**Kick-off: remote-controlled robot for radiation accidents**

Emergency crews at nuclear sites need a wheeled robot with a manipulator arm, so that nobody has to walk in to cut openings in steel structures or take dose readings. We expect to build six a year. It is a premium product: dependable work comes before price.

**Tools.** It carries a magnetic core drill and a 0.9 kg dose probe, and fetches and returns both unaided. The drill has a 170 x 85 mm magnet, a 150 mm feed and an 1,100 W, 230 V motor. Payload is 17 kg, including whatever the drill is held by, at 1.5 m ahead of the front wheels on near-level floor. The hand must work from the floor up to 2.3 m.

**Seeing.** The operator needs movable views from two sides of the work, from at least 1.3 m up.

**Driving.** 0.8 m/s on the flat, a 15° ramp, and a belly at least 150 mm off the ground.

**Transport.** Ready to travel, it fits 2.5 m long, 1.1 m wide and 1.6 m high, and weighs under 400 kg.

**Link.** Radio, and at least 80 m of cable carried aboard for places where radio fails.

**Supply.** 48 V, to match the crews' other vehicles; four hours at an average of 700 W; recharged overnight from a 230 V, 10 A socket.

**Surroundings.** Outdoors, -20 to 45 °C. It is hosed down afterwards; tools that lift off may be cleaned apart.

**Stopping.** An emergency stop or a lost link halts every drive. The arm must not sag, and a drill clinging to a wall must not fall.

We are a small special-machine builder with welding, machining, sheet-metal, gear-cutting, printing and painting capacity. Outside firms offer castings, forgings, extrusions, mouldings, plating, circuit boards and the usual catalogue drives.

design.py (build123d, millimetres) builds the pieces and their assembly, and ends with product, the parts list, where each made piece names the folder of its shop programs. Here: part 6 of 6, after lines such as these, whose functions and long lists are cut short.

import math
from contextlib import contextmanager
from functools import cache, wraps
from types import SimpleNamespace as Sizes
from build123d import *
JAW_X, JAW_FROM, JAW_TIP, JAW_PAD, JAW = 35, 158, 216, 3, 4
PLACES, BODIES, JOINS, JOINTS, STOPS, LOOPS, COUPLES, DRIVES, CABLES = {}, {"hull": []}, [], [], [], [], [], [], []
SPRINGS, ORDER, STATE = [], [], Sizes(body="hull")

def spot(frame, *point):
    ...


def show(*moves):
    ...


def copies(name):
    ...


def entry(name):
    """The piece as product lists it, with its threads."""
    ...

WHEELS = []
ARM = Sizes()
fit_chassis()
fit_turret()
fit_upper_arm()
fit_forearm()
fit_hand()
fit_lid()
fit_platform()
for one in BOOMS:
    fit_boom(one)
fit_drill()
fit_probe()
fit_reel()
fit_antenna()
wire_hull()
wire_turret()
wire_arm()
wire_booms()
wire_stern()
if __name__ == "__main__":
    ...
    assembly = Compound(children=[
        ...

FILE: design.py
        *copies("Cap screw M8x25, thread lock"),  # Cap screw M8x25, thread lock
        *copies("Wheel gland"),  # Wheel gland
        *copies("Cap screw M5x20, thread lock"),  # Cap screw M5x20, thread lock
        *copies("Shoulder screw 12x25"),  # Shoulder screw 12x25
        *copies("Axle washer"),  # Axle washer
        *copies("Cap screw M8x20, thread lock"),  # Cap screw M8x20, thread lock
        *copies("Pivot housing"),  # Pivot housing
        *copies("Torsion bush sleeve"),  # Torsion bush sleeve
        *copies("Torsion bush"),  # Torsion bush
        *copies("Torsion bush core"),  # Torsion bush core
        *copies("Stop plate"),  # Stop plate
        *copies("Pivot bush"),  # Pivot bush
        *copies("Dowel pin 8x24"),  # Dowel pin 8x24
        *copies("Stop buffer"),  # Stop buffer
        *copies("Button screw M8x20, thread lock"),  # Button screw M8x20, thread lock
        *copies("Stop cam"),  # Stop cam
        *copies("Dowel pin 16x26"),  # Dowel pin 16x26
        *copies("Crank shaft"),  # Crank shaft
        *copies("Crank"),  # Crank
        *copies("Link rod"),  # Link rod
        *copies("Link nut"),  # Link nut
        *copies("Upper rod end"),  # Upper rod end
        *copies("Lower rod end"),  # Lower rod end
        *copies("Link washer"),  # Link washer
        *copies("Nut M10"),  # Nut M10
        *copies("Cam pin"),  # Cam pin
        *copies("Pivot tie"),  # Pivot tie
        *copies("Tie bush"),  # Tie bush
        *copies("Leg shaft"),  # Leg shaft
        *copies("Leg"),  # Leg
        *copies("Front carrier"),  # Front carrier
        *copies("Grommet 22x17x3"),  # Grommet 22x17x3
        *copies("Drum cover"),  # Drum cover
        *copies("Button screw M5x12, thread lock"),  # Button screw M5x12, thread lock
        *copies("Rear carrier"),  # Rear carrier
        *copies("Wheel hub"),  # Wheel hub
        *copies("Cap screw M6x20, thread lock"),  # Cap screw M6x20, thread lock
        *copies("Wheel rim"),  # Wheel rim
        *copies("Tyre"),  # Tyre
        *copies("Cap screw M10x20, thread lock"),  # Cap screw M10x20, thread lock
        *copies("Battery"),  # Battery
        *copies("Battery stud"),  # Battery stud
        *copies("Battery band"),  # Battery band
        *copies("Inverter"),  # Inverter
        *copies("Cap screw M4x12, thread lock"),  # Cap screw M4x12, thread lock
        *copies("Charger"),  # Charger
        *copies("Earth lug"),  # Earth lug
        *copies("Cap screw M5x10, thread lock"),  # Cap screw M5x10, thread lock
        *copies("Main switch"),  # Main switch
        *copies("Mains inlet"),  # Mains inlet
        *copies("Left electronics shelf"),  # Left electronics shelf
        *copies("Wheel controller"),  # Wheel controller
        *copies("Cap screw M4x8, thread lock"),  # Cap screw M4x8, thread lock
        *copies("Main controller"),  # Main controller
        *copies("Converter"),  # Converter
        *copies("Radio"),  # Radio
        *copies("Fuse block"),  # Fuse block
        *copies("Breaker unit"),  # Breaker unit
        *copies("Spindle contactor"),  # Spindle contactor
        *copies("Board spacer"),  # Board spacer
        *copies("Driver board"),  # Driver board
        *copies("Button screw M3x6, thread lock"),  # Button screw M3x6, thread lock
        *copies("Right electronics shelf"),  # Right electronics shelf
        *copies("Tether modem"),  # Tether modem
        *copies("Contactor"),  # Contactor
        *copies("Stop relay"),  # Stop relay
        *copies("Magnet relay"),  # Magnet relay
        *copies("Hatch gasket"),  # Hatch gasket
        *copies("Spacer M4x1.6"),  # Spacer M4x1.6
        *copies("Hatch"),  # Hatch
        *copies("Cap screw M4x16, thread lock"),  # Cap screw M4x16, thread lock
        *copies("Deck gasket"),  # Deck gasket
        *copies("Spacer M8x1.6"),  # Spacer M8x1.6
        *copies("Deck"),  # Deck
        *copies("Grommet 10x5x10"),  # Grommet 10x5x10
        *copies("Stop button"),  # Stop button
        *copies("Bow rest"),  # Bow rest
        *copies("Countersunk screw M8x20, thread lock"),  # Countersunk screw M8x20, thread lock
        *copies("Hexagon bolt M8x12, thread lock"),  # Hexagon bolt M8x12, thread lock
        *copies("Slew plate"),  # Slew plate
        *copies("Slew motor"),  # Slew motor
        *copies("Slew motor shaft"),  # Slew motor shaft
        *copies("Slew pinion"),  # Slew pinion
        *copies("Countersunk screw M8x30, thread lock"),  # Countersunk screw M8x30, thread lock
        *copies("Slew bearing outer ring"),  # Slew bearing outer ring
        *copies("Slew bearing inner ring"),  # Slew bearing inner ring
        *copies("Slew case"),  # Slew case
        *copies("Turn plate"),  # Turn plate
        *copies("Shoulder near cheek"),  # Shoulder near cheek
        *copies("Shoulder far cheek"),  # Shoulder far cheek
        *copies("Turret seal"),  # Turret seal
        *copies("Arm foot plate"),  # Arm foot plate
        *copies("Shoulder near lug"),  # Shoulder near lug
        *copies("Shoulder far lug"),  # Shoulder far lug
        *copies("Shoulder shaft sleeve"),  # Shoulder shaft sleeve
        *copies("Cap screw M4x25, thread lock"),  # Cap screw M4x25, thread lock
        *copies("Arm tube"),  # Arm tube
        *copies("Arm collar"),  # Arm collar
        *copies("Arm duct"),  # Arm duct
        *copies("Fork collar"),  # Fork collar
        *copies("Fork plate"),  # Fork plate
        *copies("Elbow near cheek"),  # Elbow near cheek
        *copies("Elbow far cheek"),  # Elbow far cheek
        *copies("Bearing 6805 inner ring"),  # Bearing 6805 inner ring
        *copies("Bearing 6805 outer ring"),  # Bearing 6805 outer ring
        *copies("Shoulder reducer"),  # Shoulder reducer
        *copies("Shoulder reducer flange"),  # Shoulder reducer flange
        *copies("Shoulder reducer input"),  # Shoulder reducer input
        *copies("Dowel pin 10x24"),  # Dowel pin 10x24
        *copies("Cap screw M6x25, thread lock"),  # Cap screw M6x25, thread lock
        *copies("Shoulder reducer can"),  # Shoulder reducer can
        *copies("Cap screw M8x30, thread lock"),  # Cap screw M8x30, thread lock
        *copies("Shoulder gear case"),  # Shoulder gear case
        *copies("Dowel pin 3x12"),  # Dowel pin 3x12
        *copies("Shoulder motor"),  # Shoulder motor
        *copies("Shoulder motor shaft"),  # Shoulder motor shaft
        *copies("Countersunk screw M4x12, thread lock"),  # Countersunk screw M4x12, thread lock
        *copies("Shoulder pinion"),  # Shoulder pinion
        *copies("Shoulder trunnion"),  # Shoulder trunnion
        *copies("Countersunk screw M5x20, thread lock"),  # Countersunk screw M5x20, thread lock
        *copies("Bearing 6901 inner ring"),  # Bearing 6901 inner ring
        *copies("Bearing 6901 outer ring"),  # Bearing 6901 outer ring
        *copies("Shoulder input shaft"),  # Shoulder input shaft
        *copies("Shoulder gear wheel"),  # Shoulder gear wheel
        *copies("Dowel pin 4x22"),  # Dowel pin 4x22
        *copies("Shoulder gear cover"),  # Shoulder gear cover
        *copies("Button screw M3x12, thread lock"),  # Button screw M3x12, thread lock
        *copies("Shoulder bearing cap"),  # Shoulder bearing cap
        *copies("Shoulder pinion cap"),  # Shoulder pinion cap
        *copies("Round connector"),  # Round connector
        *copies("Forearm root plate"),  # Forearm root plate
        *copies("Elbow near lug"),  # Elbow near lug
        *copies("Elbow far lug"),  # Elbow far lug
        *copies("Elbow shaft sleeve"),  # Elbow shaft sleeve
        *copies("Elbow socket plate"),  # Elbow socket plate
        *copies("Forearm tube"),  # Forearm tube
        *copies("Forearm collar"),  # Forearm collar
        *copies("Box pad"),  # Box pad
        *copies("Knuckle"),  # Knuckle
        *copies("Forearm roll housing"),  # Forearm roll housing
        *copies("Tube grommet"),  # Tube grommet
        *copies("Bearing 6804 inner ring"),  # Bearing 6804 inner ring
        *copies("Bearing 6804 outer ring"),  # Bearing 6804 outer ring
        *copies("Elbow reducer"),  # Elbow reducer
        *copies("Elbow reducer flange"),  # Elbow reducer flange
        *copies("Elbow reducer input"),  # Elbow reducer input
        *copies("Cap screw M5x25, thread lock"),  # Cap screw M5x25, thread lock
        *copies("Elbow reducer can"),  # Elbow reducer can
        *copies("Elbow gear case"),  # Elbow gear case
        *copies("Elbow motor"),  # Elbow motor
        *copies("Elbow motor shaft"),  # Elbow motor shaft
        *copies("Elbow pinion"),  # Elbow pinion
        *copies("Elbow trunnion"),  # Elbow trunnion
        *copies("Countersunk screw M4x20, thread lock"),  # Countersunk screw M4x20, thread lock
        *copies("Bearing 6900 inner ring"),  # Bearing 6900 inner ring
        *copies("Bearing 6900 outer ring"),  # Bearing 6900 outer ring
        *copies("Elbow input shaft"),  # Elbow input shaft
        *copies("Elbow gear wheel"),  # Elbow gear wheel
        *copies("Dowel pin 3x18"),  # Dowel pin 3x18
        *copies("Elbow gear cover"),  # Elbow gear cover
        *copies("Elbow bearing cap"),  # Elbow bearing cap
        *copies("Elbow pinion cap"),  # Elbow pinion cap
        *copies("Cable gland"),  # Cable gland
        *copies("Driver box"),  # Driver box
        *copies("Driver box gasket"),  # Driver box gasket
        *copies("Driver box lid"),  # Driver box lid
        *copies("Button screw M3x10, thread lock"),  # Button screw M3x10, thread lock
        *copies("Knuckle cover"),  # Knuckle cover
        *copies("Camera holder"),  # Camera holder
        *copies("Thread insert"),  # Thread insert
        *copies("Cap screw M5x16, nylon patch"),  # Cap screw M5x16, nylon patch
        *copies("Forearm camera"),  # Forearm camera
        *copies("Set screw M5x8, nylon patch"),  # Set screw M5x8, nylon patch
        *copies("Elbow camera can"),  # Elbow camera can
        *copies("Grommet 10x6x5"),  # Grommet 10x6x5
        *copies("Cap screw M4x30, thread lock"),  # Cap screw M4x30, thread lock
        *copies("Camera module"),  # Camera module
        *copies("Head cap"),  # Head cap
        *copies("Countersunk screw M3x10, thread lock"),  # Countersunk screw M3x10, thread lock
        *copies("Forearm roll motor"),  # Forearm roll motor
        *copies("Forearm roll motor shaft"),  # Forearm roll motor shaft
        *copies("Forearm roll reducer"),  # Forearm roll reducer
        *copies("Forearm roll reducer flange"),  # Forearm roll reducer flange
        *copies("Forearm roll wave generator"),  # Forearm roll wave generator
        *copies("Dowel pin 5x16"),  # Dowel pin 5x16
        *copies("Wrist block"),  # Wrist block
        *copies("Wrist near cheek"),  # Wrist near cheek
        *copies("Wrist far cheek"),  # Wrist far cheek
        *copies("Hand foot plate"),  # Hand foot plate
        *copies("Wrist near lug"),  # Wrist near lug
        *copies("Wrist far lug"),  # Wrist far lug
        *copies("Wrist shaft sleeve"),  # Wrist shaft sleeve
        *copies("Gripper roll housing"),  # Gripper roll housing
        *copies("Bearing 6902 inner ring"),  # Bearing 6902 inner ring
        *copies("Bearing 6902 outer ring"),  # Bearing 6902 outer ring
        *copies("Wrist reducer"),  # Wrist reducer
        *copies("Wrist reducer flange"),  # Wrist reducer flange
        *copies("Wrist wave generator"),  # Wrist wave generator
        *copies("Wrist reducer can"),  # Wrist reducer can
        *copies("Wrist gear case"),  # Wrist gear case
        *copies("Wrist motor"),  # Wrist motor
        *copies("Wrist motor shaft"),  # Wrist motor shaft
        *copies("Countersunk screw M3x12, thread lock"),  # Countersunk screw M3x12, thread lock
        *copies("Wrist pinion"),  # Wrist pinion
        *copies("Wrist trunnion"),  # Wrist trunnion
        *copies("Countersunk screw M3x16, thread lock"),  # Countersunk screw M3x16, thread lock
        *copies("Bearing 688 inner ring"),  # Bearing 688 inner ring
        *copies("Bearing 688 outer ring"),  # Bearing 688 outer ring
        *copies("Wrist input shaft"),  # Wrist input shaft
        *copies("Wrist gear wheel"),  # Wrist gear wheel
        *copies("Wrist gear cover"),  # Wrist gear cover
        *copies("Wrist bearing cap"),  # Wrist bearing cap
        *copies("Wrist pinion cap"),  # Wrist pinion cap
        *copies("Gripper roll motor"),  # Gripper roll motor
        *copies("Gripper roll motor shaft"),  # Gripper roll motor shaft
        *copies("Gripper roll reducer"),  # Gripper roll reducer
        *copies("Gripper roll reducer flange"),  # Gripper roll reducer flange
        *copies("Gripper roll wave generator"),  # Gripper roll wave generator
        *copies("Gripper neck"),  # Gripper neck
        *copies("Grommet 8x4x8"),  # Grommet 8x4x8
        *copies("Palm"),  # Palm
        *copies("Palm cheek"),  # Palm cheek
        *copies("Jaw motor"),  # Jaw motor
        *copies("Jaw screw"),  # Jaw screw
        *copies("Jaw nut"),  # Jaw nut
        *copies("Countersunk screw M4x16, thread lock"),  # Countersunk screw M4x16, thread lock
        *copies("Jaw yoke"),  # Jaw yoke
        *copies("Crank back"),  # Crank back
        *copies("Finger crank"),  # Finger crank
        *copies("Dowel pin 5x36"),  # Dowel pin 5x36
        *copies("Finger link"),  # Finger link
        *copies("Dowel pin 6x50"),  # Dowel pin 6x50
        *copies("Jaw"),  # Jaw
        *copies("Finger side"),  # Finger side
        *copies("Jaw pad"),  # Jaw pad
        *copies("Gripper camera"),  # Gripper camera
        *copies("Pin socket"),  # Pin socket
        *copies("Lid gasket"),  # Lid gasket
        *copies("Spacer M5x1.6"),  # Spacer M5x1.6
        *copies("Lid"),  # Lid
        *copies("Brake chopper"),  # Brake chopper
        *copies("Platform cross tube"),  # Platform cross tube
        *copies("Platform rail"),  # Platform rail
        *copies("Platform front tube"),  # Platform front tube
        *copies("Cradle lug"),  # Cradle lug
        *copies("Platform leg"),  # Platform leg
        *copies("Platform gusset"),  # Platform gusset
        *copies("Platform foot"),  # Platform foot
        *copies("Boom foot"),  # Boom foot
        *copies("Boom post"),  # Boom post
        *copies("Countersunk screw M6x16, thread lock"),  # Countersunk screw M6x16, thread lock
        *copies("Boom block"),  # Boom block
        *copies("Boom housing"),  # Boom housing
        *copies("Boom slew motor"),  # Boom slew motor
        *copies("Boom slew motor shaft"),  # Boom slew motor shaft
        *copies("Boom pinion"),  # Boom pinion
        *copies("End washer"),  # End washer
        *copies("Motor column"),  # Motor column
        *copies("Boom block cap"),  # Boom block cap
        *copies("Countersunk screw M3x8, thread lock"),  # Countersunk screw M3x8, thread lock
        *copies("Boom cheek"),  # Boom cheek
        *copies("Boom bush"),  # Boom bush
        *copies("Diametral magnet"),  # Diametral magnet
        *copies("Button screw M4x12, thread lock"),  # Button screw M4x12, thread lock
        *copies("Cheek spacer"),  # Cheek spacer
        *copies("Boom stay"),  # Boom stay
        *copies("Stay foot eye"),  # Stay foot eye
        *copies("Stay head eye"),  # Stay head eye
        *copies("Dowel pin 6x60"),  # Dowel pin 6x60
        *copies("Boom tube"),  # Boom tube
        *copies("Boom foot eye"),  # Boom foot eye
        *copies("Boom head eye"),  # Boom head eye
        *copies("Ram lug"),  # Ram lug
        *copies("Dowel pin 8x60"),  # Dowel pin 8x60
        *copies("Camera stand"),  # Camera stand
        *copies("Head cheek"),  # Head cheek
        *copies("Grommet 14x9x18"),  # Grommet 14x9x18
        *copies("Dowel pin 8x36"),  # Dowel pin 8x36
        *copies("Dowel pin 6x36"),  # Dowel pin 6x36
        *copies("Boom actuator"),  # Boom actuator
        *copies("Boom actuator rod"),  # Boom actuator rod
        *copies("Boom angle sensor"),  # Boom angle sensor
        *copies("Button screw M3x16, thread lock"),  # Button screw M3x16, thread lock
        *copies("Dowel pin 6x26"),  # Dowel pin 6x26
        *copies("Pan drum"),  # Pan drum
        *copies("Pan servo"),  # Pan servo
        *copies("Pan servo flange"),  # Pan servo flange
        *copies("Camera neck"),  # Camera neck
        *copies("Head shell"),  # Head shell
        *copies("Tilt servo"),  # Tilt servo
        *copies("Tilt servo flange"),  # Tilt servo flange
        *copies("Head drive cap"),  # Head drive cap
        *copies("Lamp module"),  # Lamp module
        *copies("Post spring"),  # Post spring
        *copies("Cradle sole"),  # Cradle sole
        *copies("Cradle back rest"),  # Cradle back rest
        *copies("Cradle lip"),  # Cradle lip
        *copies("Cradle end lip"),  # Cradle end lip
        *copies("Cradle side"),  # Cradle side
        *copies("Cradle arm"),  # Cradle arm
        *copies("Left cradle cheek"),  # Left cradle cheek
        *copies("Button screw M5x16, thread lock"),  # Button screw M5x16, thread lock
        *copies("Nut M5"),  # Nut M5
        *copies("Right cradle cheek"),  # Right cradle cheek
        *copies("Shoulder screw 10x10"),  # Shoulder screw 10x10
        *copies("Nut M8"),  # Nut M8
        *copies("Spring collar"),  # Spring collar
        *copies("Post sleeve"),  # Post sleeve
        *copies("Spring washer"),  # Spring washer
        *copies("Hexagon bolt M10x130, thread lock"),  # Hexagon bolt M10x130, thread lock
        *copies("Drill stand"),  # Drill stand
        *copies("Drill magnet"),  # Drill magnet
        *copies("Drill switch panel"),  # Drill switch panel
        *copies("Drill gib"),  # Drill gib
        *copies("Drill feed pinion"),  # Drill feed pinion
        *copies("Drill slide"),  # Drill slide
        *copies("Drill motor cap"),  # Drill motor cap
        *copies("Drill spindle"),  # Drill spindle
        *copies("Drill cutter"),  # Drill cutter
        *copies("Feed motor"),  # Feed motor
        *copies("Feed motor hub"),  # Feed motor hub
        *copies("Cap screw M5x40, thread lock"),  # Cap screw M5x40, thread lock
        *copies("Grip foot"),  # Grip foot
        *copies("Grip foot cap"),  # Grip foot cap
        *copies("Grip tube"),  # Grip tube
        *copies("Grip pad"),  # Grip pad
        *copies("Grip rib"),  # Grip rib
        *copies("Cord clamp"),  # Cord clamp
        *copies("Grip top"),  # Grip top
        *copies("Cap screw M8x140, thread lock"),  # Cap screw M8x140, thread lock
        *copies("Guide pin"),  # Guide pin
        *copies("Spacer M6x22"),  # Spacer M6x22
        *copies("Tool tray"),  # Tool tray
        *copies("Tray guide"),  # Tray guide
        *copies("Button screw M6x40, thread lock"),  # Button screw M6x40, thread lock
        *copies("Probe foot"),  # Probe foot
        *copies("Probe"),  # Probe
        *copies("Frame cross tube"),  # Frame cross tube
        *copies("Stern panel"),  # Stern panel
        *copies("Frame guide tube"),  # Frame guide tube
        *copies("Frame rear post"),  # Frame rear post
        *copies("Frame top rail"),  # Frame top rail
        *copies("Frame knee"),  # Frame knee
        *copies("Frame bottom rail"),  # Frame bottom rail
        *copies("Frame front post"),  # Frame front post
        *copies("Hanger"),  # Hanger
        *copies("Frame outrigger"),  # Frame outrigger
        *copies("Frame outer post"),  # Frame outer post
        *copies("Frame lug"),  # Frame lug
        *copies("Top plate"),  # Top plate
        *copies("Bottom plate"),  # Bottom plate
        *copies("Level wind"),  # Level wind
        *copies("Level wind eye"),  # Level wind eye
        *copies("Spacer M5x18"),  # Spacer M5x18
        *copies("Button screw M5x30, thread lock"),  # Button screw M5x30, thread lock
        *copies("Reel core"),  # Reel core
        *copies("Reel flange"),  # Reel flange
        *copies("Reel hub"),  # Reel hub
        *copies("Button screw M3x4, thread lock"),  # Button screw M3x4, thread lock
        *copies("Bearing shield"),  # Bearing shield
        *copies("Bearing 6005 inner ring"),  # Bearing 6005 inner ring
        *copies("Bearing 6005 outer ring"),  # Bearing 6005 outer ring
        *copies("Reel shaft"),  # Reel shaft
        *copies("Tether"),  # Tether
        *copies("Slip ring"),  # Slip ring
        *copies("Slip ring rotor"),  # Slip ring rotor
        *copies("Slip ring box"),  # Slip ring box
        *copies("Reel motor"),  # Reel motor
        *copies("Reel motor hub"),  # Reel motor hub
        *copies("Roller"),  # Roller
        *copies("Roller axle"),  # Roller axle
        *copies("Tether plug"),  # Tether plug
        *copies("Antenna post"),  # Antenna post
        *copies("Post cap"),  # Post cap
        *copies("Antenna saddle"),  # Antenna saddle
        *copies("Post stay"),  # Post stay
        *copies("Antenna base"),  # Antenna base
        *copies("Antenna whip"),  # Antenna whip
        *copies("Antenna clip"),  # Antenna clip
    ])

    over_drill = {lift: dict(zip(("shoulder", "elbow", "wrist"), angles)) for lift, angles in  # the hand on the line of the drill's grip, so far above it
                  ((0, (-44.33, 11, 38.33)), (40, (-43.93, 8.21, 40.72)), (80, (-43.36, 5.32, 43.04)), (130, (-42.43, 1.57, 45.86)))}
    product = {
        "name": "Six-wheeled emergency robot with manipulator arm",
        "yearly": 6,
        "pieces": {name: entry(name) for name in PLACES},
        "bodies": BODIES, "joins": JOINS, "joints": JOINTS, "stops": STOPS, "loops": LOOPS, "couples": COUPLES, "springs": SPRINGS, "drives": DRIVES, "order": ORDER,
        # Supply: two 24 V 80 Ah batteries in series give 48 V, 80 A (150 A for 20 s) through the 150 A main fuse and the main switch on the bow.
        #   48 V drives: behind the 200 A contactor. The breaker unit gives each lead a fuse that suits its cores, and the chopper on the lid takes what braking feeds back.
        #     Three wheel controllers, 2 x 20 A, each on 40 A: one for each axle, through the six hull sockets and the legs to motor, brake and encoder.
        #     Five driver boards on the shelf, 8 A a bridge and 12 A a board, each on 12 A, with brake outputs and inputs for absolute encoders: 1 right boom slew and lift;
        #     2 slew and shoulder; 3 elbow and drill feed; 4 left boom slew and lift; 5 reel and level wind. Their cables leave by the turret's bore and the lid's sockets.
        #     Two driver boards in the forearm, on 12 A and CAN through turret and upper arm: forearm roll and wrist; gripper roll and jaws.
        #   48 V brakes, 12 A: a rail of its own from the breaker unit through the second contactor, with a core in each supply lead and each motor's cable.
        #     A driver board takes it on the third pole of its inlet, for the coils' plus and their diodes alone; boards and wheel controllers switch the coils' minus.
        #   The stop button under the deck's right edge, or the main controller on a lost link, drops the stop relay. That opens the contactors of the drives, the spindle
        #     and the brakes' rail, so that the brakes close at once, whatever the motors and the boards' capacitors still feed. Its fourth contact cuts the pan and tilt servos.
        #   24 V, 8 A and 12 V, 3 A from the converter: main controller, stop relay, radio and tether modem, each with its data lead to the main controller;
        #     cameras, lamps, and the pan and tilt servos on CAN, through the booms' sockets and the cameras' cable up the arm, which bring the video back.
        #     The servos' plus comes from the stop relay's fourth contact, on a core of its own through the relay's lead, the converter's switched terminals, the booms' cables and the pan servos' slip rings.
        #   230 V, 2 kW from the inverter, fed ahead of the contactor: the drill's motor through the spindle contactor, and its magnet through the latching magnet relay,
        #     which stays shut in a stop. The main controller switches both, and starts the spindle only while the relay's monitor reads the magnet's current.
        #   The mains inlet feeds the charger, and that the batteries, with their heating mats, through a branch of the fuse block ahead of the main switch.
        #   The inlet's, the inverter's and the lid's earth go to the stud on the front bulkhead. The inverter and the charger give their heat to the bulkheads.
        "cables": CABLES,
        "rolls": {"along": [-1, 0, 0], "wheels": [[wheel.name, wheel.tyre] for wheel in WHEELS]},
        "tools": [{"on": "Palm-1", "at": spot(ARM.palm, 0, 0, (JAW_FROM + JAW_TIP) / 2), "payload_kg": 17}],
        "spec": {"grams": 314000, "volts": 48, "watts": 700, "run_hours": 4, "use": "vehicle, outdoor", "celsius": [-20, 45]},
        "show": show(
            (1.6, {"roll": 500, "reel": -250, "level wind": 40, "left boom lift": 20, "left boom slew": 60, "left pan": -40, "right boom lift": 25, "right boom slew": 40, "right pan": -120,
                   "slew": 30, "shoulder": 20, "elbow": -30, "forearm roll": 60, "wrist": -20, "gripper roll": 90, "jaws": 14}),
            (1.8, {"slew": 180, **over_drill[130], "forearm roll": 0, "gripper roll": 0, "left tilt": 25, "right tilt": 25}),
            (0.5, over_drill[40]),
            (0.3, over_drill[0]),
            (0.5, {"jaws": 5.5}),
            (0.4, {**over_drill[40], "drill": 40}),
            (1.1, {**over_drill[80], "drill": 80, "drill feed": 120, "drill spindle": 1080}),
        ),
    }
